**Background**

Warehouse operators with little floor want to store pallets in aisles too narrow for a truck to turn in. They need a driverless very narrow aisle stacker that drives along the aisle and puts pallets into the rack at its side. We sell through system integrators. The truck is in the middle price class: cost matters, after safety and uptime.

**Goals**

- Carry 1,000 kg at a load centre of 600 mm up to 4,000 mm, and 850 kg at 4,700 mm.
- Set a pallet wholly behind the rack face. The lowest pallets stand on the floor, so no part of the truck may rest under the rack.
- Travel at 1.2 m/s and lift at 0.2 m/s.
- Work 8 hours on a charge, then recharge unattended within 4 hours.

**Constraints**

- Aisle 1,800 mm between rack faces. Truck and load keep at least 100 mm from each face.
- It turns round in crossings 2.3 m wide.
- Doors allow 4.0 m with the lift down. The building's floor allows an own mass of 3,500 kg.
- Pallets are 1,100 x 1,100 x 150 mm. Their openings are 90 mm high, with the top edge 100 mm above the floor.
- Indoor, dry concrete with steps up to 5 mm and slopes up to 3%. Floor codes mark the bays.
- People walk in the crossings. ISO 3691-4 applies.
- 150 trucks a year.

Our works cuts, bends, machines, welds and paints metal, and assembles hydraulics and electrics. Outside firms supply castings, forgings, mouldings, rubber, springs, heat treatment, circuit boards and industrial components.

## Design

**Reaching sideways from a 1,550 mm truck**

With 100 mm free on both sides, I have 1,600 mm across the aisle. I take 1,550, which leaves 125 each side. A pallet drawn in must lie within that width, so the lift stands at the back and the forks lie over a low deck. To place a pallet, the fork heels must pass the rack face. With 1,300 mm of reach they end 975 mm from the truck's middle, 75 beyond the face.

The first choice is what moves. A mast that slides forward would carry its rails along. Four rails of 4,620 mm² section, 3.57 and 3.19 m long, weigh 490 kg. Moved 1.3 m, they add 6.2 kN m of tipping moment, when the load itself makes 9.81 x (1.575 - 0.610) = 9.5 kN m about the front casters. So the mast stays put and a scissor pushes the forks out.

A single scissor with the same opening angle would need 1,800 mm arms and stand about 1,790 high when folded. Its rear rollers run in the mast, so the mast would grow by 900 mm to 4.6 m and miss the door. Two crossings with 900 mm arms fold to 896 mm, and the truck stays at 3,670.

The fixed pivots are at the bottom and the rollers at the top. With the forks at 80 mm the pivots are at 350, and the arm ends pass 10 above the 300 mm deck. The blades sink into two channels 135 wide. Rubber strips protect the deck when a pallet is set down on it.

**What the scissor carries**

At full reach the load hangs 2,180 mm in front of the mast pivots, and the rear rollers are 519 above them. From the load alone they take 9.81 x 2,180 / 519 = 41 kN, or 20.6 kN each. The rear crossing is worst: the load alone puts about 35 kN on each side of it. Therefore it gets a 45 mm shaft, where the other pivots have 35.

Each outer arm bends with 20.6 x 0.26 = 5.4 kN m at that crossing. A plain 80 x 30 arm with a 50 mm bore would see 221 MPa. Deepened to 110, it sees 98. The arms are S355 plate, welded into four frames, then bored and honed in line. Shim packs at the joints take up what welding leaves.

Two 40/25 cylinders move the scissor. At 100 bar their rod sides pull 15.3 kN. Leverage turns that into 4.4 kN at the forks when open and 0.88 when folded. I estimate the need at 2.1 and 0.43 kN.

**Lifting to 4,700 in a 3,670 mm mast**

At full reach the fork heels sag by roughly 50 mm and the load centre by up to 2,180 x tan 3.0° = 114. A lift that ended at 4,700 would have nothing left to make that up, so mine goes on to 4,820.

One fixed rail would have to hold the scissor's rollers at 5,090 + 896 = 5,986 mm. I use an inner mast in outer rails, with two leaf chains doubling its 2,370 mm stroke. The carriage, scissor and forks weigh about 465 kg and the inner mast 450, so the rams push (2 x 1,465 + 450) x 9.81 = 33 kN. Two 50 mm rods give 39 kN at 100 bar. Above the top plate a raised ram stands free for 3.41 m, nearly all of it rod. Pinned at both ends it would buckle at about 55 kN, and it carries 16.6. A 24 L/min pump raises the forks at 204 mm/s.

**Standing and driving**

The brief's mass limit leaves little for ballast, so the structure does that work. The floor plates are 50 mm thick and lie 20 mm above the ground, with the battery and power unit on them. I estimate the own weight's moment about the front casters at 24 kN m, against the load's 9.5. About 7.5 kN then stays on the rear casters, and each front one carries 12.6 kN of its 17.7.

Two drive wheels on the centreline let the truck spin on the spot. Cut corners keep its swept radius within 1,035 mm; square ones would need about 1,120. Steered wheels would need another motor and bearing each, and the crossings don't ask for them.

Each drive hangs in a sprung arm, with 11.6 mm of travel up and 15.9 down at the wheel. Springs and own weight press the wheels down with about 3.0 kN in front and 4.7 behind. A 6.4 N m motor and a 25:1 reducer give 145 N m after losses, so two wheels push 2.9 kN. A 3% slope takes 4,100 x 9.81 x 0.03 = 1.2 kN, and rolling about 1 kN.

**Making 150 a year**

That number pays for jigs, but not for press tools or castings. The frame is cut plate, sawn channel and box tube, welded as one piece. The threads for skirts and deck covers are drilled and tapped afterwards through jigs, so weld distortion doesn't reach them. Skirts and deck covers are 6 mm S235, mostly folded; tower covers are 2 mm DC01. The scissor's pins are turned, hardened and ground 42CrMo4, and hose pulleys are turned acetal. I buy the forks, casters, drives, cylinders, chains, rollers and all electrics but the stop relay board.

**Oil, wires and people**

Oil runs in steel pipe, with hoses only over the mast head and at the reach cylinders. Two hoses go up on the far side and one cable on the near side, round 180 mm pulleys. The cable ends at a controller on the lift carriage, and a thinner one goes on from there along the arms to the fork sensors.

A safety scanner looks each way along the aisle. Its slot lies above 200 mm, so I dip it 3 degrees, and from about 530 mm ahead it sees a lying person. Pressure-sensitive edges run along the sides, the front corners and part of the front. A two-channel stop loop drops the contactors and valves and closes the brakes. A camera between the drives reads the floor codes.

**Assembly and service**

Casters and drives go in from below, then the deck's equipment and the covers. The rams drop through the top plate. The scissor unit is built on a bench and slid into the inner mast from its foot, and both are craned into the outer rails. Chains, hoses and forks follow, and the rear panel closes the mast. For a tyre change, the lift is raised and the middle deck cover taken off. Oil alone would hold about 915 kg above the fitter, so steel props must first carry both the inner mast and the lift carriage; their seats have to be worked out, clear of that cover's way out. Until then nobody may work there. One screw then frees each drive's springs before its pins come out. The deck covers lift off over the battery and the power unit.

**Check against the brief**

- Aisle: met when centred and straight, 125 mm each side against 100, also with a pallet that lies against the fork heels. One that stands 25 mm off them uses up the margin. Steering drift and skew come out of it too, so their limits have to be worked out and tested.
- Pallet behind the rack face: met by 75 mm, with the truck centred. Its body ends 125 mm short of the face, so nothing rests under the rack.
- Crossing: met, 2.07 m of 2.3.
- Door: met, 3,670 mm of 4,000.
- Own mass: met, about 3,100 kg of 3,500.
- 1,000 kg at 4,000: lift force and balance suffice by calculation; to be load-tested. I expect 3.0 degrees of sag and play. The blades are set 2 degrees up, so they end 1 degree tip-down.
- 850 kg at 4,700: not shown yet at full reach, where the sag leaves the load centre at 4,820 - 114 = 4,706. Those 6 mm rest on an estimate. The sag has to be worked out for this load and height, and the stroke lengthened if it is more; to be load-tested.
- Pallet opening: the lowered tips reach 96 mm under a 100 mm edge. A 5 mm step between truck and pallet would use that up. The empty forks' droop has to be worked out, and the blades set lower if it doesn't help enough; to be tested.
- Travel speed: met, 3,000 / 25 / 60 x 0.628 = 1.26 m/s against 1.2.
- Lift speed: 204 mm/s by pump flow; to be tested.
- 8 hours: to be tested. 9.6 kWh allows 1.2 kW on average; the buyer has yet to name the duty cycle.
- Recharge: 200 Ah at 70 A takes 2.9 hours, unattended through contacts in the far skirt; to be tested.
- Slope: met by calculation. Step: the suspension follows 5 mm, but starting with a loaded rear caster against the edge takes about 0.43 x 10.7 = 4.6 kN, and the drive wheel beside it carries only 4.7. It would probably slip, so the truck must back off and take the edge rolling, or get larger casters; to be worked out, then tested.
- ISO 3691-4: missed so far, and the rest is to be assessed. No scanner covers the fork side or the back, so the truck may spin only at creep speed or where people are kept out. As people do walk in the crossings, each of these two sides must get a safety scanner that stops the spin; room for them within 1,550 mm has to be found. Nor is a person seen who lies closer than 530 mm ahead; how to guard a start there has to be worked out.
- Cost: not costed.

Two more weak spots remain. The rollers press hard on S355 rails, about 700 MPa from the load alone and more with the weight of forks and scissor. S355 begins to yield under a roller at about 1.7 x 355 = 600 MPa, so the rails need a harder steel or hardened tracks, and then an endurance test. And at full height about 1 kN against the folded forks would lift the empty truck's front casters, so the reach pressure is relieved just above what each move needs.

The model that follows still lacks the props, the two added scanners, a guard for starting toward a person who lies close ahead, and the harder rails. All hold up its release: the first three protect people, and the rails carry the load.

design.py (build123d, millimetres) builds the pieces and their assembly, and ends with product, the parts list, where each made piece names the folder of its shop programs. Its other words: bodies: what moves as one, the first standing still; joins: how the copies of a body hold; joints: a tree, each at 0 in the pose drawn; stops: copies that meet at the end of a range; loops: pins that close a linkage; couples: gears, screws, belts and cables; rolls: how it runs on the floor; springs: their two ends; cables: drawn only; order: each copy with the way it comes from, and how far; show: about six seconds of the product at work; along: threaded on before the wire is fixed; carries: the load of its use; yearly: how many are made in a year; spec: the ratings, loads, sizes and flows of such a product; drives: what moves each axis; tools: tool points with their payload. Part 1 of 5:

FILE: design.py
"""Very narrow aisle fork AMR: 1000 kg to 4000 mm, forks pushed out sideways by a double scissor.

The forks point along +x and the robot travels along y. "Near" is the -y side, "far" the +y side.
"""
import math

from build123d import *


SIDES = (-1, 1)
X, Y, Z = Vector(1, 0, 0), Vector(0, 1, 0), Vector(0, 0, 1)
LOW = (Align.CENTER, Align.CENTER, Align.MIN)

# ---------------------------------------------------------------- deck
BODY_X, BODY_Y = 770, 818
FRONT_CUT_X, FRONT_CUT_Y, REAR_CUT = 160, 190, 150
SKIN, SKIN_BEND = 6, 8
SHEET, SHEET_BEND = 2, 3
PLATE = 20
FLOOR_Z, FLOOR_T = 20, 50
SKIRT_FOOT = 28
DECK_Z, BEVEL, BEVEL_FLANGE = 300, 45, 57
FLOOR_TOP, WALL_TOP, SKIRT_TOP = FLOOR_Z + FLOOR_T, DECK_Z - SKIN, DECK_Z - BEVEL
CORE_X, CORE_Y = BODY_X - SKIN, BODY_Y - SKIN
FIT_GAP = 4  # the welded frame stands this far back from the skirts, but for the lands that they lie on
FRAME_X, FRAME_Y = CORE_X - FIT_GAP, CORE_Y - FIT_GAP
CHANNEL_IN, CHANNEL_OUT, CHANNEL_END = 125, 260, -410
LEG_WALL = 15
LEG_IN, BAY_IN = CHANNEL_IN - LEG_WALL, CHANNEL_OUT + PLATE
BULKHEADS = (CHANNEL_END - PLATE, 460)
END_WALL_Y, END_WALL_TOP, STEP_Y = 620, 250, 655
DUCT_X, DUCT_Z, DUCT_W, DUCT_H = -470, 235, 70, 64  # cable way across the chassis
DUCT_MOUTHS = (345, 490)
SLOT_X, SLOT_Z = (-506, 573), 213
LINER_T, LINER_Y, LINER_Z, LINER_SCREW_Y = 3, 700, 209, 775
SCANNER_X, SCANNER_Y, SCANNER_HEAD, SCANNER_BOLTS = 35, 760, 70, (88, 76)
SCAN_DIP = 3  # degrees: the slot's floor falls outward, so that from 530 ahead the scan lies below the 200 of ISO 3691-4's lying test piece
FLOOR_SCREW_Z = FLOOR_Z + FLOOR_T / 2
SKIRT_SCREWS_Z, END_SCREWS_Y, END_SCREW_Z = (105, 180), (330, 570), 130  # clear of the safety edges
WALL_SCREWS_X, BULKHEAD_SCREWS_Y, LEDGE_SCREW = (-350, 0, 350, 680), (357, 530), (-365, 495)  # clear of the rubber strips
DECK_SCREWS = [*((x, BAY_IN - PLATE / 2) for x in WALL_SCREWS_X), *((BULKHEADS[1] + PLATE / 2, y) for y in BULKHEAD_SCREWS_Y), LEDGE_SCREW]
DECK_TAIL_SCREWS = [(BULKHEADS[0] + PLATE / 2, y) for y in BULKHEAD_SCREWS_Y]
DECK_TAIL, SILL_X, SILL_Z = -520, -712, 385
STRIP_T, STRIP_W, STRIP_R = 5, 24, 6
LONG_STRIP, LONG_STRIPS_Y, SHORT_STRIP, SHORT_STRIP_Y = (-270, 470), (-331, -52, 52, 331), (-130, 190), 440
HATCH = [(450, 370), (700, 370), (700, 600), (590, 730), (450, 730)]
HATCH_SCREWS, HATCH_HOLE = [(500, 390), (680, 390), (680, 590), (500, 710)], (590, 490, 170)
HANDLE_THREADS = [(-230, 560), (410, 560)]  # M8, for the two handles that a deck cover is lifted by
TOW_Z, TOW_THREAD = 142, (10, 20)  # in each bulkhead's edge, for the two swivel eyes of a towing bridle
SLING_THREAD, FRONT_SLING, REAR_SLING, SLING_BLOCK = 20, (590, 450), (-695, 490), (60, 30)  # for four hoist rings, under the hatches and in the top plate
LIGHT_L, LIGHT_H, FRONT_LIGHT_AT, REAR_LIGHT_Z = 150, 22, 33, 300
BUMPER_T, BUMPER_Z, BUMPER_H, BUMPER_LEAD = 7, 26, 52, (-285, 74)
FRONT_EDGE_Y, FRONT_EDGE_Z = (275, 590), 78
NOSE_ARCH, TAIL_NOTCH = (150, 210), (300, 130)
CONTACT_Z, CONTACT_L, CONTACT_H, CONTACT_WINDOW = 115, 220, 54, (160, 36)
BUTTON_HOLE, BEVEL_BUTTON_AT = 22.3, 33  # IEC 60947-5-1 panel hole
BEVEL_STOPS, BEVEL_BUTTONS = {-1: -115, 1: -320}, (-220, -160, -100)
RELEASE_X, RELEASE_PLATE, RELEASE_PLATE_W = (360, 435), (325, 505), 42  # socket and key switch of the brake release, on a black plate in the near bevel

# ---------------------------------------------------------------- towers
TOWER_FRONT, TOWER_REAR, TOWER_IN, TOWER_OUT, TOWER_TOP = -380, -CORE_X - SHEET, 552, 656, 2600
TOWER_RETURN = 85
COLUMN_X, COLUMN_W, COLUMN_D, COLUMN_WALL = -572, 200, 100, 10
COLUMN_Y = (TOWER_IN + TOWER_OUT) / 2
STRIPE_W, SEAM_W, STRIPE_TAPER, SEAM_FOOT = 100, 16, (1960, 2040), 377
TOWER_SCREWS_Z, TOWER_SCREW_X, LINER_SCREWS_Z = (1300, 1900, 2540), 72, (450, 1150, 1850, 2500)
LINER_SLOT_L = 7.5  # upright slots in a tower liner, under the heads of its lower screws
POD_Y, POD_LOW, POD_HIGH = CORE_Y + SHEET, 1060, 1240
POST_W, POST_D, POST_WALL, POD_SCREW_X, POD_SCREWS_Z = 80, 40, 5, 22, (320, 680, 1000)
CONSOLE_X, CONSOLE_STOP_AT, CONSOLE_BUTTONS_AT, CONSOLE_PITCH = -530, 85, 160, 50
CONSOLE_SLOPE = math.atan2(POD_HIGH - POD_LOW, POD_Y - TOWER_OUT)
TOP_T, PANEL_T = 12, 3
BOX_X, BOX_Y, BOX_TOP = (-490, -398), (-548, -385), 470
CABLE_GUIDE_Z, CABLE_GUIDE_L, CABLE_GUIDE_H, CABLE_GUIDE_T, TOWER_OUTLET = 2400, 105, 36, 20, (-430, 2470)

# ---------------------------------------------------------------- running gear
WHEEL_X, WHEEL_D, WHEEL_W, WHEEL_PCD, RATIO = 650, 200, 80, 70, 25
AXLE_Z = WHEEL_D / 2
SWING_X, SWING_STOP_X, SWING_Y, SWING_T, SWING_TOP = 130, 490, 90, 15, 170
DROOP, BUMP = 11, 8  # free travel each way at the stop pin
SWING_PIN_D, SWING_BUSH_D, KEEPER_PITCH, SWING_PAD = 20, 25, 35, (552, 125)
SWING_PINS_AT = [(side * x, AXLE_Z) for side in SIDES for x in (SWING_X, SWING_STOP_X)]
FLANGE_X, GEAR_BOLTS, GEAR_PILOT, MOTOR_X, MOTOR_SQUARE, MOTOR_BOLTS, MOTOR_PILOT = 580, (150, 90), 100, 460, 130, 102.5, 110
LEG_TIES_X, LEG_TIE_W, LEG_SCREW_Y = (-660, 0, 660), 80, 92
SPRING_X, SPRING_Y, SPRING_D, SPRING_BORE, SPRING_FREE, SPRING_RATE, SEAT_W = 555, 55, 50, 25, 115, 81, 80  # ISO 10243 light die spring
SPRING_FOOT, SPRING_BRIDGE_TOP, SPRING_BRIDGE_W, SPRING_WAY, SPRING_PLATE = SWING_TOP + SWING_T, 265, 100, 62, (70, 2 * (LEG_IN - FIT_GAP), 12)
# The screw takes hold while the springs are still free, and draws their plate down onto a stack of washers. Each washer takes 330 N off the wheel.
# The front wheel is set to 3.0 kN and the rear to 4.7, as the mass lies; the empty truck then keeps 4.0 kN or more on its front casters.
PRELOAD_SCREW, WASHER, WASHERS = (12, 60), (13, 24, 2.5), {"front": 6, "rear": 1}  # ISO 7089: bore, outside, thickness
SPRING_HEAD = {end: SPRING_BRIDGE_TOP + count * WASHER[2] for end, count in WASHERS.items()}
WELL_X = (95, 705)
CASTERS = [(610, -570), (610, 570), (-600, -605), (-600, 605)]
CASTER_H, CASTER_D, CASTER_TRAIL, CASTER_BOLTS, CASTER_WELL = 165, 125, 50, (140, 105), 258
BRIDGE_TOP = CASTER_H + PLATE

# ---------------------------------------------------------------- mast; heights on the inner mast hold when it is lowered
HEIGHT, FORK_LOWEST, FORK_HIGHEST, FORK_Z = 3670, 80, 4820, 570  # 120 beyond the rated 4700, as the load centre sags by up to 114 at full reach
MAST_STROKE, MAST_RISE = (FORK_HIGHEST - FORK_LOWEST) / 2, (FORK_Z - FORK_LOWEST) / 2
MAST_X, RAIL_W, RAIL_H, RAIL_WALL, RAIL_GAP = -605, 151, 60, 20, 5
INNER_TIP = 285
INNER_BACK = INNER_TIP + RAIL_H
OUTER_BACK = INNER_BACK + RAIL_GAP + RAIL_H
RAIL_REAR, RAIL_FRONT = MAST_X - RAIL_W / 2, MAST_X + RAIL_W / 2
OUTER_TOP, INNER_FOOT, HEAD_Z = 3260, 80, HEIGHT - PLATE
OUTER_TIES_Z, OUTER_TIE_H, OUTER_TIE_T, PANEL_SCREWS_Y, PANEL_FOOT_Z = (720, 1730, 2400), 200, 10, (-350, 0, 350), 275
INNER_TIES_Z, INNER_TIE_H, INNER_TIE_T = (330, 1735, 2750), 150, 12
PACKER_T, FILLET_LAND = 8, 10  # the inner ties stand back from the rails, with a land for each weld
MAST_ROLLERS_Z = (140, 790)
STUB_SPIGOT, PLUG_D, PAD_D, PAD_T, PAD_RECESS = 40, 20, 56, 4, 1.5
SHIM_T = 2  # picked from 0.5 to 4 once the welded frames are measured, to leave END_PLAY at each web
OVERRUN, STOP_SIZE = 5, (55, 60)  # the carriage's stop above its highest place
RAM_Y, RAM_D, RAM_ROD, RAM_TOP, ROD_SPIGOT = 470, 65, 50, 2810, (24, 6)
CHAIN_X, CHAIN_D, SHEAVE_Y, SHEAVE_Z, SHEAVE_R, SHEAVE_W, AXLE_SPIGOT = -505, 19, 420, 3550, 85, 41, 40
PULLEY_R, GUIDE_R, GROOVE_R, PULLEY_W, HOSE_D, HOSE_PITCH = 90, 54, 6, 40, 11, 20
CLAMP_W, CLAMP_L, CLAMP_H = 36, 30, 27  # DIN 3015-3 twin clamp, group 1
SHEAVE_X = CHAIN_X - 18
PULLEY_X = SHEAVE_X + SHEAVE_W
HOSE_X = PULLEY_X + PULLEY_W / 2
DROP_Y, STRAND_Y = SHEAVE_Y + PULLEY_R, SHEAVE_Y - PULLEY_R
GUIDE_Y, GUIDE_Z, ANCHOR_Z, LUG_T, ANCHOR_HOLE = DROP_Y - GUIDE_R, 2840, 2010, 40, 17
CHAIN_SWITCH_Z = 2280
DRAW_WIRE = (PULLEY_X + PULLEY_W + 4, -SHEAVE_Y)
OVERHEAD_X, OVERHEAD_Z = -740, 2795

# ---------------------------------------------------------------- reach
PRESS, SEAT_FIT, RUN, END_PLAY, WELD_GAP = 0.06, 0.02, 0.05, 0.5, 0.2
ARM_L, ARM_W, ARM_T, ARM_BELLY, ARM_HUMP = 900, 80, 30, 110, 80
# The welded frames hold 2 each way and the plate may be 1.3 over, so a gap may be 3.3 narrower than drawn.
BUSH_FLANGE, JOINT_SHIM = 2, 4  # a pack beside each flange and under each cap, picked from 0.5 to 7.5 to leave END_PLAY
ARM_GAP = BUSH_FLANGE + JOINT_SHIM + END_PLAY
OUTER_ARM_Y = 187
MIDDLE_ARM_Y = OUTER_ARM_Y - ARM_T - ARM_GAP
INNER_ARM_Y = MIDDLE_ARM_Y - ARM_T - ARM_GAP
SPAN_SHUT, SPAN, SPAN_OPEN = 85, 680, 735
FORK_DROP, LOAD_CENTRE = 270, 600
# With 1000 kg at full reach and 4000 high, the mast turns down 1.0 degree, the reach unit 0.9, the forks 0.8 and the rollers' play 0.3. The controller adds the load centre's drop by the weighed load.
FORK_TILT = 2  # degrees tip up about the load centre, against that sag
PIVOT_Z = FORK_Z + FORK_DROP
PIN_D, BUSH_D, PIN_HEAD, PIN_HEAD_D, PIN_KEEPERS, CAP_D, CAP_T, LEAD_IN = 35, 39, 6, 62, 49, 52, 8, 1
CROSS_D, CROSS_BUSH_D, CROSS_CAP_D = 45, 50, 62  # the shaft through the rear crossing
RUNG_D, RUNG_AT = 30, 130
GUARD_SPAN, GUARD_SLOT, GUARD_AT, GUARD_T = (150, 750), 50, 36, 3
GUARD_EYES_AT, GUARD_EYES_Y, GUARD_EYE = 500, 72, (200, 30)
TIE_W, TIE_D, TIE_WALL, FIRST_TIE_AT, SECOND_TIES_AT = 120, 40, 5, 220, (260, 700)
CARRIAGE_Y = INNER_TIP - RAIL_GAP
CARRIAGE_REAR, CARRIAGE_FRONT, CARRIAGE_FOOT, CARRIAGE_TOP = -72, 115, -42, 400
BACK_T, BACK_TOP, CARRIAGE_ROLLERS_Z, CHAIN_LUG_Z, ACCESS = 25, 255, (0, 350), 20, 26
HOSE_LUG_Z, WIRE_ARM_Z, WIRE_ARM_T, TWIN_CLAMP_Z = 375, 240, 10, 170
BUFFER_Z, BUFFER_D, BUFFER_L, BUFFER_STUD = 110, 20, 15, 12
HOSE_NOTCH, CABLE_NOTCH, SHAFT_ACCESS = (70, 300, 54), (45, 108, 16), 38
JACK_BASE, JACK_D, JACK_BORE, JACK_ROD, JACK_L = (-42, 300), 50, 40, 25, 400
JACK_PORTS, JACK_SPARE = (95, 115), 4  # the piston stays this far off its floor when the buffers stop the forks
JACK_Y = INNER_ARM_Y - 0.5 - JACK_D / 2
FORK_POST_W, FORK_POST_H, FORK_POST_WALL, FORK_POST_TIP, FORK_POST_FOOT, FORK_POST_TOP = 100, 55, 13.5, 221, -35, 1005
POST_ACCESS = 42  # lets the boring bar through to the fork lug
BAR_X, BAR_L, BAR_FOOT, BAR_H, HEAD_BAR_Z = FORK_POST_W / 2, 600, -30, 105, 870
BAR_SPAN, LIP_T, LIP_H, LIP_ANGLE, NOTCH_W, NOTCH_PITCH = 407, 16, 13, 20, 16, 55  # ISO 2328 class 2
FORK_W, FORK_T, FORK_L, HOOK_W, HOOK_T = 100, 40, 1070, 50, 30
DROP_T, DROP_TAPER = 55, 30  # the shank is thicker below the lower hook, where it carries the whole moment
FORK_Y, BUFFER_SEAT = (CHANNEL_IN + CHANNEL_OUT) / 2, 2 * SPAN_SHUT - FORK_POST_W / 2 - BUFFER_L
# Yoke track rollers NUTR 50110 and NUTR 35: bore, outside, width and the depth of their channel
ROLLERS = {"Mast": (50, 110, 32, RAIL_H - RAIL_WALL), "Post": (35, 72, 29, FORK_POST_H - FORK_POST_WALL)}
COLLARS = {kind: RAIL_GAP + depth - width - SHIM_T - PAD_T - END_PLAY for kind, (_, _, width, depth) in ROLLERS.items()}


def rise(span):
    """Height between the ends of an arm when one crossing of the scissor is span long."""
    return math.sqrt(ARM_L ** 2 - span ** 2)


def jack_length(span):
    return math.dist(JACK_BASE, (span, rise(span)))


# ---------------------------------------------------------------- bought units: length, width, height and screws; their places
EAR, EAR_T = 12, 4
UNITS = {
    "Isolator": (70, 60, 90, 2), "Main fuse": (120, 36, 52, 2), "Contactor": (80, 60, 85, 2), "Precharge resistor": (50, 28, 30, 2), "Branch fuse": (140, 44, 52, 2),
    "Converter": (130, 90, 50, 2), "Servo drive": (150, 105, 70, 4), "Pump controller": (155, 140, 75, 4), "Valve driver": (150, 60, 45, 2), "Lowering cock": (50, 50, 70, 2),
    "Floor camera": (70, 70, 55, 2), "Computer": (130, 180, 70, 4), "Safety controller": (130, 180, 90, 4), "Safety block": (130, 180, 70, 4), "Radio": (70, 70, 40, 2),
    "Beacon": (62, 62, 110, 2), "Overhead sensor": (110, 56, 180, 2), "Overhead head": (56, 36, 32, 2), "Height encoder": (70, 70, 110, 2),
    "Chain switch": (40, 32, TOWER_IN + SHEET - SHEAVE_Y - SHEAVE_R - CHAIN_D / 2, 2),
    "Reach valve": (110, 68, 44, 2), "Carriage controller": (110, 62, 36, 2), "Reach sensor": (50, 40, 18, 2), "Reach switch": (30, 44, 24, 2),
    "Fork camera": (110, 44, 36, 2), "Fork junction": (90, 30, 20, 2), "Load switch": (30, 30, 9, 2),
}
# Sockets of each unit: the face, and the place across it.
ENCODER_SOCKET = 22  # on the height encoder's side, above the deck; its lead goes down through the mast cable's grommet
HUB_SOCKETS = [("+y", u) for u in range(-48, 49, 16)] + [("-y", u) for u in range(-48, 49, 16)]
SOCKETS = {
    "Isolator": [("-y", -20), ("-y", 17)], "Main fuse": [("+x", 0), ("-x", 0), *(("+z", u) for u in range(-48, 49, 24))],
    "Contactor": [("+z", -30), ("+z", 0), ("+z", 30), ("-x", 12), ("-x", -12)], "Precharge resistor": [("+y", -12), ("+y", 12)],
    "Branch fuse": [("+z", u) for u in range(-56, 57, 16)], "Converter": [("+z", u) for u in (-35, 0, 35)],
    "Servo drive": [("+z", u) for u in range(-60, 61, 24)], "Pump controller": [("+z", u) for u in range(-60, 61, 20)], "Valve driver": [("+z", u) for u in range(-64, 65, 16)],
    "Lowering cock": [("-y", -12), ("-y", 12)], "Floor camera": [("+z", 0)],
    "Computer": [("+y", -32), ("+y", -48), ("-y", -32)], "Safety controller": HUB_SOCKETS, "Safety block": HUB_SOCKETS,
    "Radio": [("-z", 0)], "Beacon": [("+y", 0)], "Overhead sensor": [("-z", 0), ("-x", 12), ("-x", -12)], "Overhead head": [("-y", 0)],
    "Height encoder": [("-x", ENCODER_SOCKET)], "Chain switch": [("-z", 0)],
    "Reach valve": [("+x", 15), ("+x", -15), ("-x", 0), ("-x", 22), ("-x", -22)], "Carriage controller": [("+x", 14), ("-x", -20), ("-x", 0), ("-x", 20), ("+x", -14)],
    "Reach sensor": [("-x", 0)], "Reach switch": [("+x", 0)], "Fork camera": [("+z", 0), ("+z", 33)], "Fork junction": [("-y", u) for u in range(-33, 34, 22)], "Load switch": [("+x", 9)],
}
BAY_Y = 600
IN_ROW = [("Main fuse", -338), ("Contactor", -280), ("Contactor", -210), ("Branch fuse", -145), ("Servo drive", -60), ("Servo drive", 52), ("Pump controller", 225),
          ("Valve driver", 335), ("Contactor", 410)]
# Behind the far skirt, with their handles flush in it: place along the skirt, and the handle's height and diameter.
HANDLES = {"Isolator": (-355, 58, 44), "Lowering cock": (230, 48, 28)}
ON_FLOOR = [*((name, x, BAY_Y, 90) for name, x in IN_ROW), *((name, x, CORE_Y - 10 - UNITS[name][1] / 2, 0) for name, (x, _, _) in HANDLES.items()),
            ("Converter", -195, 745, 0), ("Precharge resistor", -210, 495, 0)]
FLOOR_CAMERA_AT = (0, 0, 90)
BATTERY_AT, BATTERY_SIZE, BATTERY_BOLTS = (60, -492), (720, 390, 205), (750, 320)
PUMP_AT, PUMP_BOLTS = (-20, 395), (200, 186)
POD_UNITS_Z = (540, 850)
BEACON_AT, RADIO_AT = (-725, -COLUMN_Y, -90), (-545, -COLUMN_Y, 0)
OVERHEAD_HEAD_AT, OVERHEAD_RAKE = (-428, 636), 25  # one on each tower, looking along the aisle and this many degrees up
ON_TOP = [("Beacon", *BEACON_AT), ("Radio", *RADIO_AT), *(("Overhead head", OVERHEAD_HEAD_AT[0], side * OVERHEAD_HEAD_AT[1], 90 - 90 * side) for side in SIDES)]
ON_BACK = [("Reach valve", 224, 190, 90), ("Carriage controller", -224, 180, 90)]
REACH_SWITCH_AT = (CARRIAGE_FRONT - UNITS["Reach switch"][1] / 2, 190, 90)
ENCODER_AT = (-445, -435, 90)
GROMMET_D = 40
CAMERA_Z, CAMERA_WINDOW, JUNCTION_Z, SWITCH_Z, LEAD_HOLE, SENSOR_Y, RISER_Z, RISER_X = 62, (100, 32), 45, 40, 16, 60, 1010, 60
BOARD_L, BOARD_W, BOARD_T, BOARD_HOLES, STANDOFF_L, STANDOFF_D = 110, 80, 1.6, (100, 70), 10, 4.2
BOARD_PLUGS = {"J1": (-30, 28), "J3": (-6, 28), "J4": (18, 28), "J2": (-22, -28), "J5": (18, -28)}
CLEAR = {3: 3.4, 5: 5.5, 6: 6.6, 8: 9, 10: 11, 12: 13.5, 20: 22}
SUNK = {6: 13.44, 8: 17.92, 10: 22.4, 12: 26.88}  # ISO 10642 heads


# ---------------------------------------------------------------- modelling aids

def at(origin, z_dir=Z, x_dir=None):
    z_dir = Vector(z_dir)
    return Location(Plane(origin, x_dir=x_dir or (Y if abs(z_dir.normalized().X) > 0.99 else (X - z_dir.normalized() * z_dir.normalized().X)), z_dir=z_dir))


def grid(size, centre=(0, 0)):
    return [(centre[0] + i * size[0] / 2, centre[1] + j * size[1] / 2) for i in SIDES for j in SIDES]


def symmetric(half):
    """A closed outline from its +y half."""
    return [*half, *((x, -y) for x, y in reversed(half))]


def shifted(path, by):
    """The open path moved to its left."""
    points = [Vector(*p) for p in path]
    normals = [Z.cross(b - a).normalized() for a, b in zip(points, points[1:])]
    pairs = zip([normals[0], *normals], [*normals, normals[-1]])
    return [tuple(p + (m + n) * (by / (1 + m.dot(n))))[:2] for p, (m, n) in zip(points, pairs)]


def outline(points, radius=0):
    """A polygon with its corners rounded."""
    turning = sum(a[0] * b[1] - a[1] * b[0] for a, b in zip(points, [*points[1:], points[0]]))
    with BuildSketch() as sketch:
        Polygon(*(points if turning > 0 else points[::-1]), align=None)
        if radius:
            fillet(sketch.vertices(), radius)
    return sketch.sketch


def panel(u0, u1, v0, v1, radius=0):
    return outline([(u0, v0), (u1, v0), (u1, v1), (u0, v1)], radius)


def bent_section(path, thickness, radius):
    """Section of a folded sheet that lies to the left of the path, with this inside radius."""
    other = shifted(path, thickness)
    with BuildSketch() as sketch:
        Polygon(*path, *other[::-1], align=None)
        for i in range(1, len(path) - 1):
            left = (Vector(*path[i]) - Vector(*path[i - 1])).cross(Vector(*path[i + 1]) - Vector(*path[i])).Z > 0
            for corner, outside in ((path[i], left), (other[i], not left)):
                fillet(sketch.vertices().sort_by_distance((*corner, 0))[0], radius + thickness * outside)
    return sketch.sketch


def flange(start, end, angle, length, thickness, radius, spread=(0, 0), up=Z):
    """A flange folded down from the top edge start-end of a sheet that lies to its left; spread widens its ends for a mitre."""
    start, end = Vector(start), Vector(end)
    along, width = (end - start).normalized(), (end - start).length
    out, turn = along.cross(up), math.radians(angle)
    hinge = start - up * (radius + thickness)
    normal = up * math.cos(turn) + out * math.sin(turn)
    with BuildPart() as part:
        with BuildSketch(Plane(start, x_dir=along, z_dir=out)):
            Rectangle(width, thickness, align=(Align.MIN, Align.MAX))
        revolve(axis=Axis(hinge, along), revolution_arc=angle)
        with BuildSketch(Plane(hinge + normal * radius, x_dir=along, z_dir=normal)):
            Polygon((0, 0), (-spread[0], -length), (width + spread[1], -length), (width, 0), align=None)
        extrude(amount=thickness)
    return part.part


def turned(profile):
    """The (radius, height) profile standing in the XZ plane, ready to revolve about Z."""
    return Plane.XZ * outline(profile)


def drill_hole(d, depth):
    """What a twist drill takes away below z = 0, with its point."""
    return lathed([(0, 0), (d / 2, 0), (d / 2, -depth), (0, -depth - 0.3 * d)])


def unit_holes(name, x=0, y=0, angle=0):
    """Where the screws of a bought unit stand on the face that carries it."""
    length, width, _, count = UNITS[name]
    holes = grid((length + EAR, width - 24)) if count == 4 else [(s * (length + EAR) / 2, 0) for s in SIDES]
    return [tuple((Pos(x, y) * Rot(0, 0, angle) * Pos(*hole)).position)[:2] for hole in holes]


def on_face(points, z):
    return [(x, y, z) for x, y in points]


BODY_PATH = [(BODY_X, CHANNEL_OUT), (BODY_X, BODY_Y - FRONT_CUT_Y), (BODY_X - FRONT_CUT_X, BODY_Y), (REAR_CUT - BODY_X, BODY_Y), (-BODY_X, BODY_Y - REAR_CUT), (-BODY_X, END_WALL_Y + FIT_GAP)]
CORE_PATH, FRAME_PATH, POD_PATH = (shifted(BODY_PATH, by) for by in (SKIN, SKIN + FIT_GAP, SKIN - SHEET))


def corner_face(path, i, z, side=1):
    """The middle of a cut corner at height z, looking outward."""
    a, b = (Vector(x, side * y, z) for x, y in path[i:i + 2])
    out = (b - a).cross(Z).normalized() * side
    return at((a + b) / 2, out, Z.cross(out))


def bevel_face(x, side=1):
    """A point on the deck's side bevel, looking outward."""
    step = BEVEL_BUTTON_AT * math.sqrt(0.5)
    return at((x, side * (BODY_Y - BEVEL + step), DECK_Z - step), (0, side, 1))


def light_face(side=1):
    """The middle of the front corner's bevel, looking outward."""
    wall, step = Plane(corner_face(BODY_PATH, 1, DECK_Z, side)), FRONT_LIGHT_AT * math.sqrt(0.5)
    return at(wall.origin + wall.z_dir * (step - BEVEL) - Z * step, wall.z_dir + Z, wall.x_dir)


def slot_floor(y):
    """Height of a slot liner's underside."""
    return LINER_Z - (y - SCANNER_Y) * math.tan(math.radians(SCAN_DIP))


def on_liner(x, y, up=0, side=1):
    """A place this far above a slot liner's underside, square to it."""
    return Pos(x, side * SCANNER_Y, LINER_Z) * Rot(-side * SCAN_DIP, 0, 0) * Pos(0, side * (y - SCANNER_Y), up)


def skirt_screws(side=1):
    return [*(at((x + PLATE / 2, side * BODY_Y, z), Y * side) for x in BULKHEADS for z in SKIRT_SCREWS_Z), *(at((BODY_X, side * y, END_SCREW_Z), X) for y in END_SCREWS_Y)]


TAIL_SCREWS = [(side * y, END_SCREW_Z) for side in SIDES for y in END_SCREWS_Y]
SCANNER_SCREWS, LINER_SCREWS = grid(SCANNER_BOLTS, (SCANNER_X, SCANNER_Y)), [(x + PLATE / 2, LINER_SCREW_Y) for x in BULKHEADS]
NOSE_SCREWS = [(side * 97, FLOOR_SCREW_Z) for side in SIDES]
CABLE_GUIDE_SCREWS = [(HOSE_X + HOSE_PITCH / 2, CABLE_GUIDE_Z + side * 10) for side in SIDES]
PANEL_SCREWS = [*((y, z + OUTER_TIE_H / 2) for y in PANEL_SCREWS_Y for z in OUTER_TIES_Z), *((side * (BAY_IN - PLATE / 2), PANEL_FOOT_Z) for side in SIDES)]
BOX_SCREWS = [(BOX_X[1] + 11, BOX_Y[0] + 25), (BOX_X[1] + 11, BOX_Y[1] - 25)]


# ================================================================ chassis weldment
# The threads for the covers are drilled and tapped after welding, through jigs that lie on the covers' lands

def floor_plate(side, feet, units=()):
    """The floor of one side, beside and behind its fork channel, with the wells of two casters and a notch for the ram's screw."""
    rim = [*FRAME_PATH[:-1], (-FRAME_X, CHANNEL_IN), (CHANNEL_END, CHANNEL_IN), (CHANNEL_END, CHANNEL_OUT)]
    with BuildPart() as plate:
        extrude(outline([(x, side * y) for x, y in rim], 10), FLOOR_T)
        with Locations(*((x, y) for x, y in CASTERS if y * side > 0)):
            Hole(CASTER_WELL / 2)
        extrude(panel(MAST_X - ACCESS, MAST_X + ACCESS, side * (RAM_Y - ACCESS), side * CASTERS[3][1], 20), FLOOR_T, mode=Mode.SUBTRACT)
        with Locations(*on_face(feet, FLOOR_T)):
            Hole(5, 22)
        for spot in units:
            with Locations(*on_face(unit_holes(*spot), FLOOR_T)):
                Hole(2.5, 10)
    return plate.part


def make_near_floor():
    return floor_plate(-1, grid(BATTERY_BOLTS, BATTERY_AT))


def make_far_floor():
    return floor_plate(1, grid(PUMP_BOLTS, PUMP_AT), ON_FLOOR)


def make_floor_tie():
    """Closes the middle leg at either end."""
    with BuildPart() as bar:
        extrude(panel(WELL_X[1], CORE_X, -LEG_IN, LEG_IN), FLOOR_T)
        with Locations(*(at((CORE_X, y, FLOOR_T / 2), X) for y, _ in NOSE_SCREWS)):
            Hole(3, 14)
    return bar.part


def make_camera_plate():
    """Between the drives; the floor camera looks down through it."""
    with BuildPart() as plate:
        extrude(panel(-WELL_X[0], WELL_X[0], -LEG_IN, LEG_IN), PLATE)
        Hole(30)
        with Locations(*unit_holes("Floor camera", *FLOOR_CAMERA_AT)):
            Hole(2.5)
    return plate.part


def make_deck_ledge():
    """Holds the rear edge of a deck cover."""
    with BuildPart() as ledge:
        extrude(panel(CHANNEL_END, LEDGE_SCREW[0] + 15, LEDGE_SCREW[1] - 20, LEDGE_SCREW[1] + 20), PLATE)
        with Locations(LEDGE_SCREW):
            Hole(3)
    return ledge.part


def wall_sketch(foot):
    """A beam along a fork channel, cut back under the front bevel. Its ends clear the skirts; above the rear one it carries the rear panel."""
    land = SKIRT_TOP + FIT_GAP
    with BuildSketch() as sketch:
        Polygon((-FRAME_X, foot), (FRAME_X, foot), (FRAME_X, WALL_TOP - BEVEL), (FRAME_X - BEVEL, WALL_TOP), (-CORE_X, WALL_TOP), (-CORE_X, land), (-FRAME_X, land), align=None)
        with Locations((DUCT_X, DUCT_Z)):
            RectangleRounded(DUCT_W, DUCT_H, 12, mode=Mode.SUBTRACT)
    return sketch.sketch


def make_channel_wall():
    """A driver reaches the swing pins' screws through its four slots."""
    with BuildPart() as wall:
        extrude(wall_sketch(FLOOR_TOP), PLATE)
        with BuildSketch(), Locations(*SWING_PINS_AT):
            SlotCenterToCenter(KEEPER_PITCH, 16)
        extrude(amount=PLATE, mode=Mode.SUBTRACT)
        with Locations(*(at((x, WALL_TOP, PLATE / 2), Y) for x in WALL_SCREWS_X), at((-CORE_X, PANEL_FOOT_Z, PLATE / 2), -X)):
            Hole(3, 14)
    return wall.part


def make_leg_wall():
    with BuildPart() as wall:
        extrude(wall_sketch(FLOOR_Z), LEG_WALL)
        with Locations(*SWING_PINS_AT):
            Hole(SWING_PIN_D / 2)
            with GridLocations(KEEPER_PITCH, 0, 2, 1):
                Hole(3)
    return wall.part


def make_channel_end():
    with BuildPart() as plate:
        extrude(panel(CHANNEL_IN, CHANNEL_OUT, FLOOR_TOP, WALL_TOP), PLATE)
    return plate.part


def make_bulkhead():
    """Stepped down under the scanner slot."""
    with BuildPart() as plate:
        extrude(outline([(BAY_IN, FLOOR_TOP), (CORE_Y, FLOOR_TOP), (CORE_Y, slot_floor(CORE_Y)), (STEP_Y, slot_floor(STEP_Y)), (STEP_Y, WALL_TOP), (BAY_IN, WALL_TOP)]), PLATE)
        for y in DUCT_MOUTHS:
            extrude(panel(y - 45, y + 45, DUCT_Z - DUCT_H / 2, DUCT_Z + DUCT_H / 2, 12), PLATE, mode=Mode.SUBTRACT)
        with Locations(*(at((y, WALL_TOP, PLATE / 2), Y) for y in BULKHEAD_SCREWS_Y), *(at((CORE_Y, z, PLATE / 2), X) for z in SKIRT_SCREWS_Z)):
            Hole(3, 14)
        with Locations(at((CORE_Y, TOW_Z, PLATE / 2), X)):
            Hole(TOW_THREAD[0] / 2, TOW_THREAD[1])
        with Locations(Plane.YZ.location.inverse() * on_liner(PLATE / 2, LINER_SCREW_Y)):
            Hole(2.5, 10)
    return plate.part


def make_end_wall():
    with BuildPart() as plate:
        extrude(panel(BAY_IN, END_WALL_Y, FLOOR_TOP, END_WALL_TOP), PLATE)
        with Locations(*((y, END_SCREW_Z) for y in END_SCREWS_Y)):
            Hole(3)
    return plate.part


def make_mast_gusset():
    """Ties the foot of an outer rail to the bulkhead and end wall."""
    with BuildPart() as plate:
        extrude(panel(PLATE - CORE_X, BULKHEADS[0], FLOOR_TOP, WALL_TOP), PLATE)
        extrude(panel(DUCT_X - DUCT_W / 2, DUCT_X + 20, DUCT_Z - DUCT_H / 2, DUCT_Z + DUCT_H / 2, 12), PLATE, mode=Mode.SUBTRACT)
    return plate.part


def make_front_bridge():
    """Carries a front caster, and takes a hoist ring through the hatch."""
    back, front = BULKHEADS[1] + PLATE, CORE_X - PLATE
    with BuildPart() as plate:
        extrude(outline([(back, BAY_IN), (front, BAY_IN), (front, END_WALL_Y), (CORE_PATH[2][0] - 10, CORE_Y - 12), (back, CORE_Y - 12)]), PLATE)
        with Locations(*grid(CASTER_BOLTS, CASTERS[1])):
            Hole(6)
        with Locations(FRONT_SLING):
            Hole(SLING_THREAD / 2)
    return plate.part


def make_rear_bridge():
    """Carries a rear caster, a lift ram and a tower."""
    back, inside = PLATE - CORE_X, OUTER_BACK + PLATE
    with BuildPart() as plate:
        extrude(outline([(back, inside), (BULKHEADS[0], inside), (BULKHEADS[0], FRAME_Y), (FRAME_PATH[3][0] + 5, FRAME_Y), (back, FRAME_PATH[4][1] + 12)]), PLATE)
        with Locations(*grid(CASTER_BOLTS, CASTERS[3])):
            Hole(6)
        with Locations((MAST_X, RAM_Y)):
            Hole(CLEAR[10] / 2)
    return plate.part


def make_leg_tie():
    """Joins the middle leg's walls and carries its cover."""
    with BuildPart() as plate:
        Box(LEG_TIE_W, 2 * LEG_IN, PLATE, align=LOW)
        with GridLocations(0, 2 * LEG_SCREW_Y, 1, 2):
            Hole(3)
    return plate.part


def make_spring_bridge():
    """Between the middle leg's walls: a drive's springs are dropped in through it, and their plate is screwed down to it.."""
    with BuildPart() as plate:
        Box(SPRING_BRIDGE_W, 2 * LEG_IN, PLATE, align=LOW)
        with GridLocations(0, 2 * SPRING_Y, 1, 2):
            Hole(SPRING_WAY / 2)
        Hole(PRELOAD_SCREW[0] / 2)
    return plate.part


def channel_section(width, height, wall):
    with BuildSketch() as sketch:
        Rectangle(width, height, align=(Align.CENTER, Align.MIN))
        with Locations((0, wall)):
            Rectangle(width - 2 * wall, height, align=(Align.CENTER, Align.MIN), mode=Mode.SUBTRACT)
    return sketch.sketch


def box_section(width, depth, wall):
    with BuildSketch() as sketch:
        RectangleRounded(width, depth, 2 * wall)
        RectangleRounded(width - 2 * wall, depth - 2 * wall, wall, mode=Mode.SUBTRACT)
    return sketch.sketch


def make_outer_rail():
    with BuildPart() as rail:
        extrude(channel_section(RAIL_W, RAIL_H, RAIL_WALL), OUTER_TOP - FLOOR_TOP)
    return rail.part


def make_outer_tie():
    """Folded round the back of both outer rails, clear of the inner mast's ties."""
    half = OUTER_BACK + OUTER_TIE_T
    with BuildPart() as tie:
        extrude(bent_section([(MAST_X - 15, half), (-CORE_X, half), (-CORE_X, -half), (MAST_X - 15, -half)], OUTER_TIE_T, 15), OUTER_TIE_H)
        with Locations(*(at((-CORE_X, y, OUTER_TIE_H / 2), -X) for y in PANEL_SCREWS_Y)):
            Hole(3, OUTER_TIE_T)
    return tie.part


def make_column():
    """The tower's frame; its outer face shows black between the covers. Its inner face has a place for the chain switch at each edge, so that it serves both sides."""
    outer = [*((s * TOWER_SCREW_X, z) for s in SIDES for z in TOWER_SCREWS_Z), *(hole for z in POD_UNITS_Z for hole in unit_holes("Computer", 0, z))]
    switches = [(s * (CHAIN_X - COLUMN_X), CHAIN_SWITCH_Z) for s in SIDES]
    inner = [*((s * TOWER_SCREW_X, z) for s in SIDES for z in LINER_SCREWS_Z), *(hole for spot in switches for hole in unit_holes("Chain switch", *spot, 90))]
    with BuildPart() as column:
        extrude(box_section(COLUMN_W, COLUMN_D, COLUMN_WALL), TOWER_TOP - BRIDGE_TOP)
        with Locations(*(at((x, COLUMN_D / 2, z - BRIDGE_TOP), Y) for x, z in outer), *(at((x, -COLUMN_D / 2, z - BRIDGE_TOP), -Y) for x, z in inner)):
            Hole(2.5, COLUMN_WALL)
        with Locations(at((0, COLUMN_D / 2, RISER_Z - BRIDGE_TOP), Y)):
            Hole(GROMMET_D / 2, COLUMN_WALL)
        with Locations(*(at((x, -COLUMN_D / 2, z - BRIDGE_TOP), -Y) for x, z in switches)):
            Hole(LEAD_HOLE / 2, COLUMN_WALL)
    return column.part


def make_pod_post():
    with BuildPart() as post:
        extrude(box_section(POST_W, POST_D, POST_WALL), POD_LOW - 10 - BRIDGE_TOP)
        with Locations(*(at((s * POD_SCREW_X, POST_D / 2, z - BRIDGE_TOP), Y) for s in SIDES for z in POD_SCREWS_Z)):
            Hole(2.5, POST_WALL)
    return post.part


def make_top_plate():
    """Caps both towers, ties them to the outer rails and steadies the rams."""
    rear, front, edge = TOWER_REAR - 9, TOWER_FRONT + 8, TOWER_OUT + 8
    half = [(RAIL_REAR - 35, OUTER_BACK), (RAIL_FRONT - 5, OUTER_BACK), (RAIL_FRONT - 5, TOWER_IN - 6), (front, TOWER_IN - 6), (front, edge), (rear, edge)]
    with BuildPart() as plate:
        extrude(outline(symmetric(half), 6), TOP_T)
        with Locations(*((MAST_X, side * RAM_Y) for side in SIDES)):
            Hole(RAM_D / 2 + 0.5)
        with Locations(*(hole for spot in ON_TOP for hole in unit_holes(*spot))):
            Hole(2.5)
        with Locations(*((REAR_SLING[0], side * REAR_SLING[1]) for side in SIDES)):
            Hole(CLEAR[SLING_THREAD] / 2)
        with Locations(RADIO_AT[:2]):
            Hole(LEAD_HOLE / 2)
        with Locations(*((COLUMN_X - RISER_X, side * COLUMN_Y) for side in SIDES)):
            Hole(GROMMET_D / 2)
    return plate.part


def make_sling_block():
    """Under the top plate, for a hoist ring."""
    with BuildPart() as block:
        Box(SLING_BLOCK[0], SLING_BLOCK[0], SLING_BLOCK[1], align=LOW)
        Hole(SLING_THREAD / 2)
    return block.part


def make_anchor_bracket():
    """Holds the fixed end of a lift chain, and a hose clamp beside it."""
    root, tip, step, seat = RAIL_FRONT - 35, HOSE_X + CLAMP_W / 2 + 4, HOSE_X - CLAMP_W / 2 - 5, DROP_Y - CLAMP_H / 2
    with BuildPart() as bracket:
        extrude(outline([(root, OUTER_BACK), (RAIL_FRONT + 5, OUTER_BACK), (tip, DROP_Y - 50), (tip, seat), (step, seat), (step, DROP_Y + 25), (RAIL_FRONT, DROP_Y + 25), (root, RAM_Y)], 4), LUG_T)
        with Locations((CHAIN_X, SHEAVE_Y + SHEAVE_R)):
            Hole(ANCHOR_HOLE / 2)
        with Locations(at((HOSE_X, seat, LUG_T / 2), Y)):
            Hole(3, 12)
    return bracket.part


def make_guide_bracket():
    with BuildPart() as bracket:
        extrude(outline([(OUTER_BACK, -60), (GUIDE_Y + 40, -25), (GUIDE_Y + 40, 25), (OUTER_BACK, 60)]), PLATE)
        with Locations((GUIDE_Y, 0)):
            Hole(AXLE_SPIGOT / 2 + WELD_GAP)
    return bracket.part


def make_sensor_bracket():
    with BuildPart() as bracket:
        extrude(panel(OVERHEAD_X - 30, MAST_X - 15, -75, 75, 8), OUTER_TIE_T)
        with Locations(*unit_holes("Overhead sensor", OVERHEAD_X, 0, 90)):
            Hole(2.5)
        with Locations((OVERHEAD_X, 0)):
            Hole(LEAD_HOLE / 2)
    return bracket.part


# ================================================================ covers

def side_skirt():
    """Lies on the front end wall, the bulkheads' edges and the pod post. Its rear return stands free, so the frame's length doesn't matter to it."""
    with BuildPart() as skirt:
        extrude(Plane.XY.offset(SKIRT_FOOT) * bent_section(BODY_PATH, SKIN, SKIN_BEND), SKIRT_TOP - SKIRT_FOOT)
        extrude(Plane.XZ.offset(-BODY_Y) * panel(*SLOT_X, SLOT_Z, SKIRT_TOP + 20, 6), SKIN, mode=Mode.SUBTRACT)
        with Locations(*skirt_screws()):
            CounterSinkHole(CLEAR[6] / 2, SUNK[6] / 2, SKIN, 90)
        with Locations(*(at((x + PLATE / 2, BODY_Y, TOW_Z), Y) for x in BULKHEADS)):
            Hole(CLEAR[TOW_THREAD[0]] / 2, SKIN)
        with Locations(at((BUMPER_LEAD[0], BODY_Y, BUMPER_LEAD[1]), Y)):
            Hole(3.5, SKIN)
    return skirt.part


def make_far_skirt():
    with BuildPart() as skirt:
        add(side_skirt())
        with BuildSketch(Plane(at((0, BODY_Y, CONTACT_Z), Y))):
            RectangleRounded(CONTACT_WINDOW[0] + 1, CONTACT_WINDOW[1] + 1, 4)
            with GridLocations(CONTACT_L - 24, 0, 2, 1):
                Circle(2.5)
        extrude(amount=-SKIN, mode=Mode.SUBTRACT)
        for x, z, d in HANDLES.values():
            with Locations(at((x, BODY_Y, FLOOR_TOP + z), Y)):
                Hole(d / 2 + 3, SKIN)
    return skirt.part


def make_near_skirt():
    with BuildPart() as skirt:
        add(mirror(side_skirt(), Plane.XZ, mode=Mode.PRIVATE))
    return skirt.part


def make_rear_skirt():
    with BuildPart() as skirt:
        extrude(panel(-END_WALL_Y, END_WALL_Y, SKIRT_FOOT, SKIRT_TOP, 2), SKIN)
        extrude(panel(-TAIL_NOTCH[0] / 2, TAIL_NOTCH[0] / 2, 0, TAIL_NOTCH[1], 20), SKIN, mode=Mode.SUBTRACT)
        with Locations(*on_face(TAIL_SCREWS, SKIN)):
            CounterSinkHole(CLEAR[6] / 2, SUNK[6] / 2, SKIN, 90)
    return skirt.part


def deck_cover():
    """The far side's cover: a flat top with the bevel folded down on three edges. It lifts off over the battery or the power unit."""
    setback = (SKIN + SKIN_BEND) * math.tan(math.pi / 8)
    edge = shifted([*BODY_PATH[:3], (TOWER_FRONT + 1, BODY_Y)], BEVEL + setback)
    length, mitres = BEVEL_FLANGE - setback, [(0, 16), (16, 12), (12, 0)]
    with BuildPart() as cover:
        extrude(Plane.XY.offset(WALL_TOP) * outline([*edge, (TOWER_FRONT + 1, CHANNEL_OUT)]), SKIN)
        for a, b, mitre in zip(edge, edge[1:], mitres):
            a, b = Vector(*a, DECK_Z), Vector(*b, DECK_Z)
            relief = (b - a).normalized() * 1.5
            add(flange(a + relief * bool(mitre[0]), b - relief * bool(mitre[1]), 45, length, SKIN, SKIN_BEND, mitre))
        with BuildSketch(Plane(light_face())):
            RectangleRounded(LIGHT_L + 1, LIGHT_H + 1, 6.5)
        extrude(amount=-SKIN, mode=Mode.SUBTRACT)
        with Locations(*on_face(HANDLE_THREADS, DECK_Z)):
            Hole(4, SKIN)
        with Locations(*on_face(DECK_SCREWS, DECK_Z)):
            CounterSinkHole(CLEAR[6] / 2, SUNK[6] / 2, SKIN, 90)
        with Locations(*on_face(HATCH_SCREWS, DECK_Z)):
            Hole(2.5, SKIN)
        with Locations((*HATCH_HOLE[:2], DECK_Z)):
            Hole(HATCH_HOLE[2] / 2, SKIN)
    return cover.part


def make_far_deck_cover():
    with BuildPart() as cover:
        add(deck_cover())
        with Locations(*(bevel_face(x) for x in (BEVEL_STOPS[1], *BEVEL_BUTTONS))):
            Hole(BUTTON_HOLE / 2, SKIN)
    return cover.part


def make_near_deck_cover():
    with BuildPart() as cover:
        add(mirror(deck_cover(), Plane.XZ, mode=Mode.PRIVATE))
        with Locations(*(bevel_face(x, -1) for x in (BEVEL_STOPS[-1], *RELEASE_X))):
            Hole(BUTTON_HOLE / 2, SKIN)
    return cover.part


def make_release_plate():
    with BuildPart() as plate:
        extrude(panel(*RELEASE_PLATE, -RELEASE_PLATE_W / 2, RELEASE_PLATE_W / 2, 6), SHEET)
        with Locations(*((x, 0) for x in RELEASE_X)):
            Hole(BUTTON_HOLE / 2)
    return plate.part

def deck_tail(side):
    """The deck's fixed end at the mast foot, where hoses and cables come up."""
    rim = [(TOWER_FRONT, CHANNEL_OUT), (TOWER_FRONT, TOWER_IN - 2), (DECK_TAIL, TOWER_IN - 2), (DECK_TAIL, BAY_IN + 1), (CHANNEL_END, BAY_IN + 1), (CHANNEL_END, CHANNEL_OUT)]
    with BuildPart() as plate:
        extrude(outline([(x, side * y) for x, y in rim], 1), SKIN)
        with Locations(*((x, side * y, SKIN) for x, y in DECK_TAIL_SCREWS)):
            CounterSinkHole(CLEAR[6] / 2, SUNK[6] / 2, SKIN, 90)
        with Locations((HOSE_X, side * DROP_Y)):
            Hole(GROMMET_D / 2)
    return plate.part


def make_far_deck_tail():
    return deck_tail(1)


def make_near_deck_tail():
    with BuildPart() as plate:
        add(deck_tail(-1))
        with Locations(*unit_holes("Height encoder", *ENCODER_AT), *BOX_SCREWS):
            Hole(2.5)
    return plate.part


def make_middle_cover():
    """Nose, bevel, top of the middle leg and the sill behind the carriage in one strip."""
    path = [(BODY_X, SKIRT_FOOT), (BODY_X, SKIRT_TOP), (BODY_X - BEVEL, DECK_Z), (SILL_X + SKIN, DECK_Z), (SILL_X + SKIN, SILL_Z)]
    with BuildPart() as cover:
        extrude(Plane.XZ * bent_section(path, SKIN, SKIN_BEND), BAY_IN, both=True)
        for side in SIDES:
            extrude(panel(CHANNEL_END - 1, BODY_X + 20, side * CHANNEL_IN, side * (BAY_IN + 20), 4), SILL_Z, mode=Mode.SUBTRACT)
        extrude(Plane.YZ.offset(BODY_X) * panel(-NOSE_ARCH[0] / 2, NOSE_ARCH[0] / 2, -50, NOSE_ARCH[1], 45), -SKIN, mode=Mode.SUBTRACT)
        with Locations(*((x, side * LEG_SCREW_Y, DECK_Z) for x in LEG_TIES_X for side in SIDES), *(at((BODY_X, y, z), X) for y, z in NOSE_SCREWS)):
            CounterSinkHole(CLEAR[6] / 2, SUNK[6] / 2, SKIN, 90)
    return cover.part


def make_hatch():
    with BuildPart() as hatch:
        extrude(outline(HATCH, 10), SHEET)
        with Locations(*HATCH_SCREWS):
            Hole(CLEAR[5] / 2)
    return hatch.part


def deck_strip(ends):
    with BuildPart() as strip:
        extrude(panel(*ends, -STRIP_W / 2, STRIP_W / 2, STRIP_R), STRIP_T)
    return strip.part


def make_long_strip():
    return deck_strip(LONG_STRIP)


def make_short_strip():
    return deck_strip(SHORT_STRIP)


def slot_liner():
    """Floor and back of the scanner slot; the scanner hangs under it."""
    with BuildPart() as liner:
        section = bent_section([(LINER_Y, WALL_TOP - 1), (LINER_Y, slot_floor(LINER_Y)), (FRAME_Y, slot_floor(FRAME_Y))], LINER_T, 4)
        extrude(Plane.YZ.offset(SLOT_X[0] - 14) * section, SLOT_X[1] - SLOT_X[0] + 28)
        with Locations(on_liner(SCANNER_X, SCANNER_Y, LINER_T)):
            Hole(SCANNER_HEAD / 2 + 1, LINER_T)
        with Locations(*(on_liner(*spot, LINER_T) for spot in SCANNER_SCREWS + LINER_SCREWS)):
            Hole(CLEAR[5] / 2, LINER_T)
    return liner.part


def make_far_slot_liner():
    return slot_liner()


def make_near_slot_liner():
    with BuildPart() as liner:
        add(mirror(slot_liner(), Plane.XZ, mode=Mode.PRIVATE))
    return liner.part


def tower_cover(face, side):
    """Front (face 1) or rear (face -1) shell of a tower. On the near tower the gap between the shells narrows to a seam."""
    x, gap = (TOWER_FRONT if face > 0 else TOWER_REAR), (SEAM_W if side < 0 else STRIPE_W)
    path = [(x - face * TOWER_RETURN, side * TOWER_IN), (x, side * TOWER_IN), (x, side * TOWER_OUT), (COLUMN_X + face * gap / 2, side * TOWER_OUT)]
    outer_face = Plane.XZ.offset(-side * TOWER_OUT)
    with BuildPart() as cover:
        extrude(Plane.XY.offset(POD_HIGH + 1) * bent_section(path[::face * side], SHEET, SHEET_BEND), TOWER_TOP - POD_HIGH - 2)
        if side < 0:
            half = [(SEAM_W / 2, STRIPE_TAPER[0]), (STRIPE_W / 2, STRIPE_TAPER[1]), (STRIPE_W / 2, TOWER_TOP), (0, TOWER_TOP), (0, STRIPE_TAPER[0])]
            extrude(outer_face * outline([(COLUMN_X + face * u, z) for u, z in half]), SHEET, both=True, mode=Mode.SUBTRACT)
        with Locations(*(at((COLUMN_X + face * TOWER_SCREW_X, side * TOWER_OUT, z), Y * side) for z in TOWER_SCREWS_Z)):
            Hole(CLEAR[5] / 2, SHEET)
    return cover.part


def make_near_tower_front():
    with BuildPart() as cover:
        add(tower_cover(1, -1))
        with Locations(at((TOWER_OUTLET[0], -TOWER_IN, TOWER_OUTLET[1]), Y)):
            Hole(GROMMET_D / 2, SHEET)
        with Locations(*(at((x, -TOWER_IN, z), Y) for x, z in CABLE_GUIDE_SCREWS)):
            Hole(CLEAR[5] / 2, SHEET)
    return cover.part


def make_cable_guide():
    """Stands out from the near tower and steadies the mast cable, which runs through it."""
    half = CABLE_GUIDE_H / 2
    with BuildPart() as guide:
        extrude(outline([(0, -half), (CABLE_GUIDE_L / 2 + 5, -half), (CABLE_GUIDE_L - 30, -half - 16), (CABLE_GUIDE_L, -half - 16), (CABLE_GUIDE_L, half), (0, half)], 3), CABLE_GUIDE_T)
        with Locations(at((TOWER_IN - DROP_Y, half, CABLE_GUIDE_T / 2), Y)):
            Hole(HOSE_D / 2 + 1, CABLE_GUIDE_H)
        with Locations(*(at((0, z - CABLE_GUIDE_Z, CABLE_GUIDE_T / 2), -X) for _, z in CABLE_GUIDE_SCREWS)):
            Hole(2.5, 17)
    return guide.part


def make_near_tower_rear():
    return tower_cover(-1, -1)


def make_far_tower_front():
    return tower_cover(1, 1)


def make_far_tower_rear():
    return tower_cover(-1, 1)


def make_tower_liner():
    """Closes a tower toward the mast; the chain switch stands in its window. Its top pair of holes locates it, and the other screws pass through slots."""
    length, width = UNITS["Chain switch"][:2]
    *lower_rows, top_row = LINER_SCREWS_Z
    with BuildPart() as liner:
        extrude(panel(-COLUMN_W / 2 - 5, COLUMN_W / 2 + 5, DECK_Z + 1, TOWER_TOP - 1, 2), SHEET)
        with BuildSketch(), Locations((CHAIN_X - COLUMN_X, CHAIN_SWITCH_Z)):
            RectangleRounded(width + 4, length + 2 * EAR + 4, 4)
        extrude(amount=SHEET, mode=Mode.SUBTRACT)
        with Locations(*((s * TOWER_SCREW_X, top_row) for s in SIDES)):
            Hole(CLEAR[5] / 2)
        with BuildSketch(), Locations(*((s * TOWER_SCREW_X, z) for s in SIDES for z in lower_rows)):
            SlotOverall(LINER_SLOT_L, CLEAR[5], rotation=90)
        extrude(amount=SHEET, mode=Mode.SUBTRACT)
    return liner.part


def console_height(y):
    return POD_HIGH - (y - TOWER_OUT) * math.tan(CONSOLE_SLOPE)


def pod_shell(path, face, seam):
    """A pod cover folded to the path, with its screw holes; the near pod has an open seam."""
    with BuildPart() as shell:
        extrude(Plane.XY.offset(SKIRT_TOP + 1) * bent_section(path, SHEET, SHEET_BEND), POD_HIGH - SKIRT_TOP - 1)
        extrude(Plane.XY.offset(POD_LOW) * panel(-BODY_X, 0, POD_Y - (6 if face > 0 else 3), BODY_Y), POD_HIGH, mode=Mode.SUBTRACT)
        if seam:
            extrude(Plane.XZ.offset(-POD_Y) * panel(COLUMN_X - SEAM_W / 2, COLUMN_X + SEAM_W / 2, SEAM_FOOT, POD_HIGH), SHEET, mode=Mode.SUBTRACT)
        with Locations(*(at((COLUMN_X + face * POD_SCREW_X, POD_Y, z), Y) for z in POD_SCREWS_Z)):
            Hole(CLEAR[5] / 2, SHEET)
    return shell.part


def pod_front(seam=False):
    path = [(TOWER_FRONT - TOWER_RETURN, TOWER_IN), (TOWER_FRONT, TOWER_IN), (TOWER_FRONT, POD_Y), (COLUMN_X + 0.5, POD_Y)]
    with BuildPart() as cover:
        add(pod_shell(path, 1, seam))
        extrude(Plane.YZ.offset(TOWER_FRONT) * outline([(TOWER_OUT, POD_HIGH), (POD_Y, POD_LOW), (POD_Y, POD_HIGH)]), -SHEET, mode=Mode.SUBTRACT)
        extrude(panel(-BODY_X, 0, 0, LINER_Y + 30), DECK_Z + 1, mode=Mode.SUBTRACT)
    return cover.part


def pod_rear(seam=False):
    (x0, y0), (x1, y1) = POD_PATH[3:5]
    corner, half = corner_face(POD_PATH, 3, 0), math.dist((x0, y0), (x1, y1)) / 2
    with BuildPart() as cover:
        add(pod_shell([(COLUMN_X - 0.5, POD_Y), (x0, y0), (x1, y1), (TOWER_REAR, TOWER_IN)], -1, seam))
        extrude(Plane.XY.offset(console_height(y1 + 6)) * panel(-BODY_X, 0, TOWER_OUT, BODY_Y), POD_HIGH, mode=Mode.SUBTRACT)
        with BuildSketch(Plane(corner)):
            Polygon((half - 4, console_height(y1 + 4 * math.sqrt(0.5))), (half - 4, POD_HIGH), (-half, POD_HIGH), (-half, POD_LOW), (6 - half, POD_LOW),
                    (6 - half, console_height(y0 - 6 * math.sqrt(0.5))), align=None)
            with Locations((0, REAR_LIGHT_Z)):
                RectangleRounded(LIGHT_L + 1, LIGHT_H + 1, 6.5)
        extrude(amount=-SHEET, mode=Mode.SUBTRACT)
    return cover.part


def make_far_pod_front():
    return pod_front()


def make_far_pod_rear():
    return pod_rear()


def make_near_pod_front():
    with BuildPart() as cover:
        add(mirror(pod_front(seam=True), Plane.XZ, mode=Mode.PRIVATE))
    return cover.part


def make_near_pod_rear():
    with BuildPart() as cover:
        add(mirror(pod_rear(seam=True), Plane.XZ, mode=Mode.PRIVATE))
    return cover.part


CONSOLE_HOLES = [(CONSOLE_X, CONSOLE_STOP_AT), *((CONSOLE_X + s * CONSOLE_PITCH / 2, CONSOLE_BUTTONS_AT) for s in SIDES)]


def make_console():
    """The sloping top of a pod; its second coordinate runs down the slope."""
    down = lambda y: (y - TOWER_OUT) / math.cos(CONSOLE_SLOPE)
    with BuildPart() as console:
        extrude(outline([(TOWER_FRONT, 1), (TOWER_FRONT, down(POD_Y)), *((x, down(y)) for x, y in POD_PATH[3:5]), (TOWER_REAR, 1)], 2), SHEET)
        with Locations(*CONSOLE_HOLES):
            Hole(BUTTON_HOLE / 2)
    return console.part


def make_button_plate():
    with BuildPart() as plate:
        extrude(panel(CONSOLE_X - 52, CONSOLE_X + 52, CONSOLE_STOP_AT - 45, CONSOLE_BUTTONS_AT + 40, 10), SHEET)
        with Locations(*CONSOLE_HOLES):
            Hole(BUTTON_HOLE / 2)
    return plate.part


def make_rear_panel():
    with BuildPart() as sheet:
        extrude(panel(1 - TOWER_IN, TOWER_IN - 1, SKIRT_TOP + 1, TOWER_TOP - 1, 2), PANEL_T)
        with Locations(*PANEL_SCREWS):
            Hole(CLEAR[6] / 2)
    return sheet.part
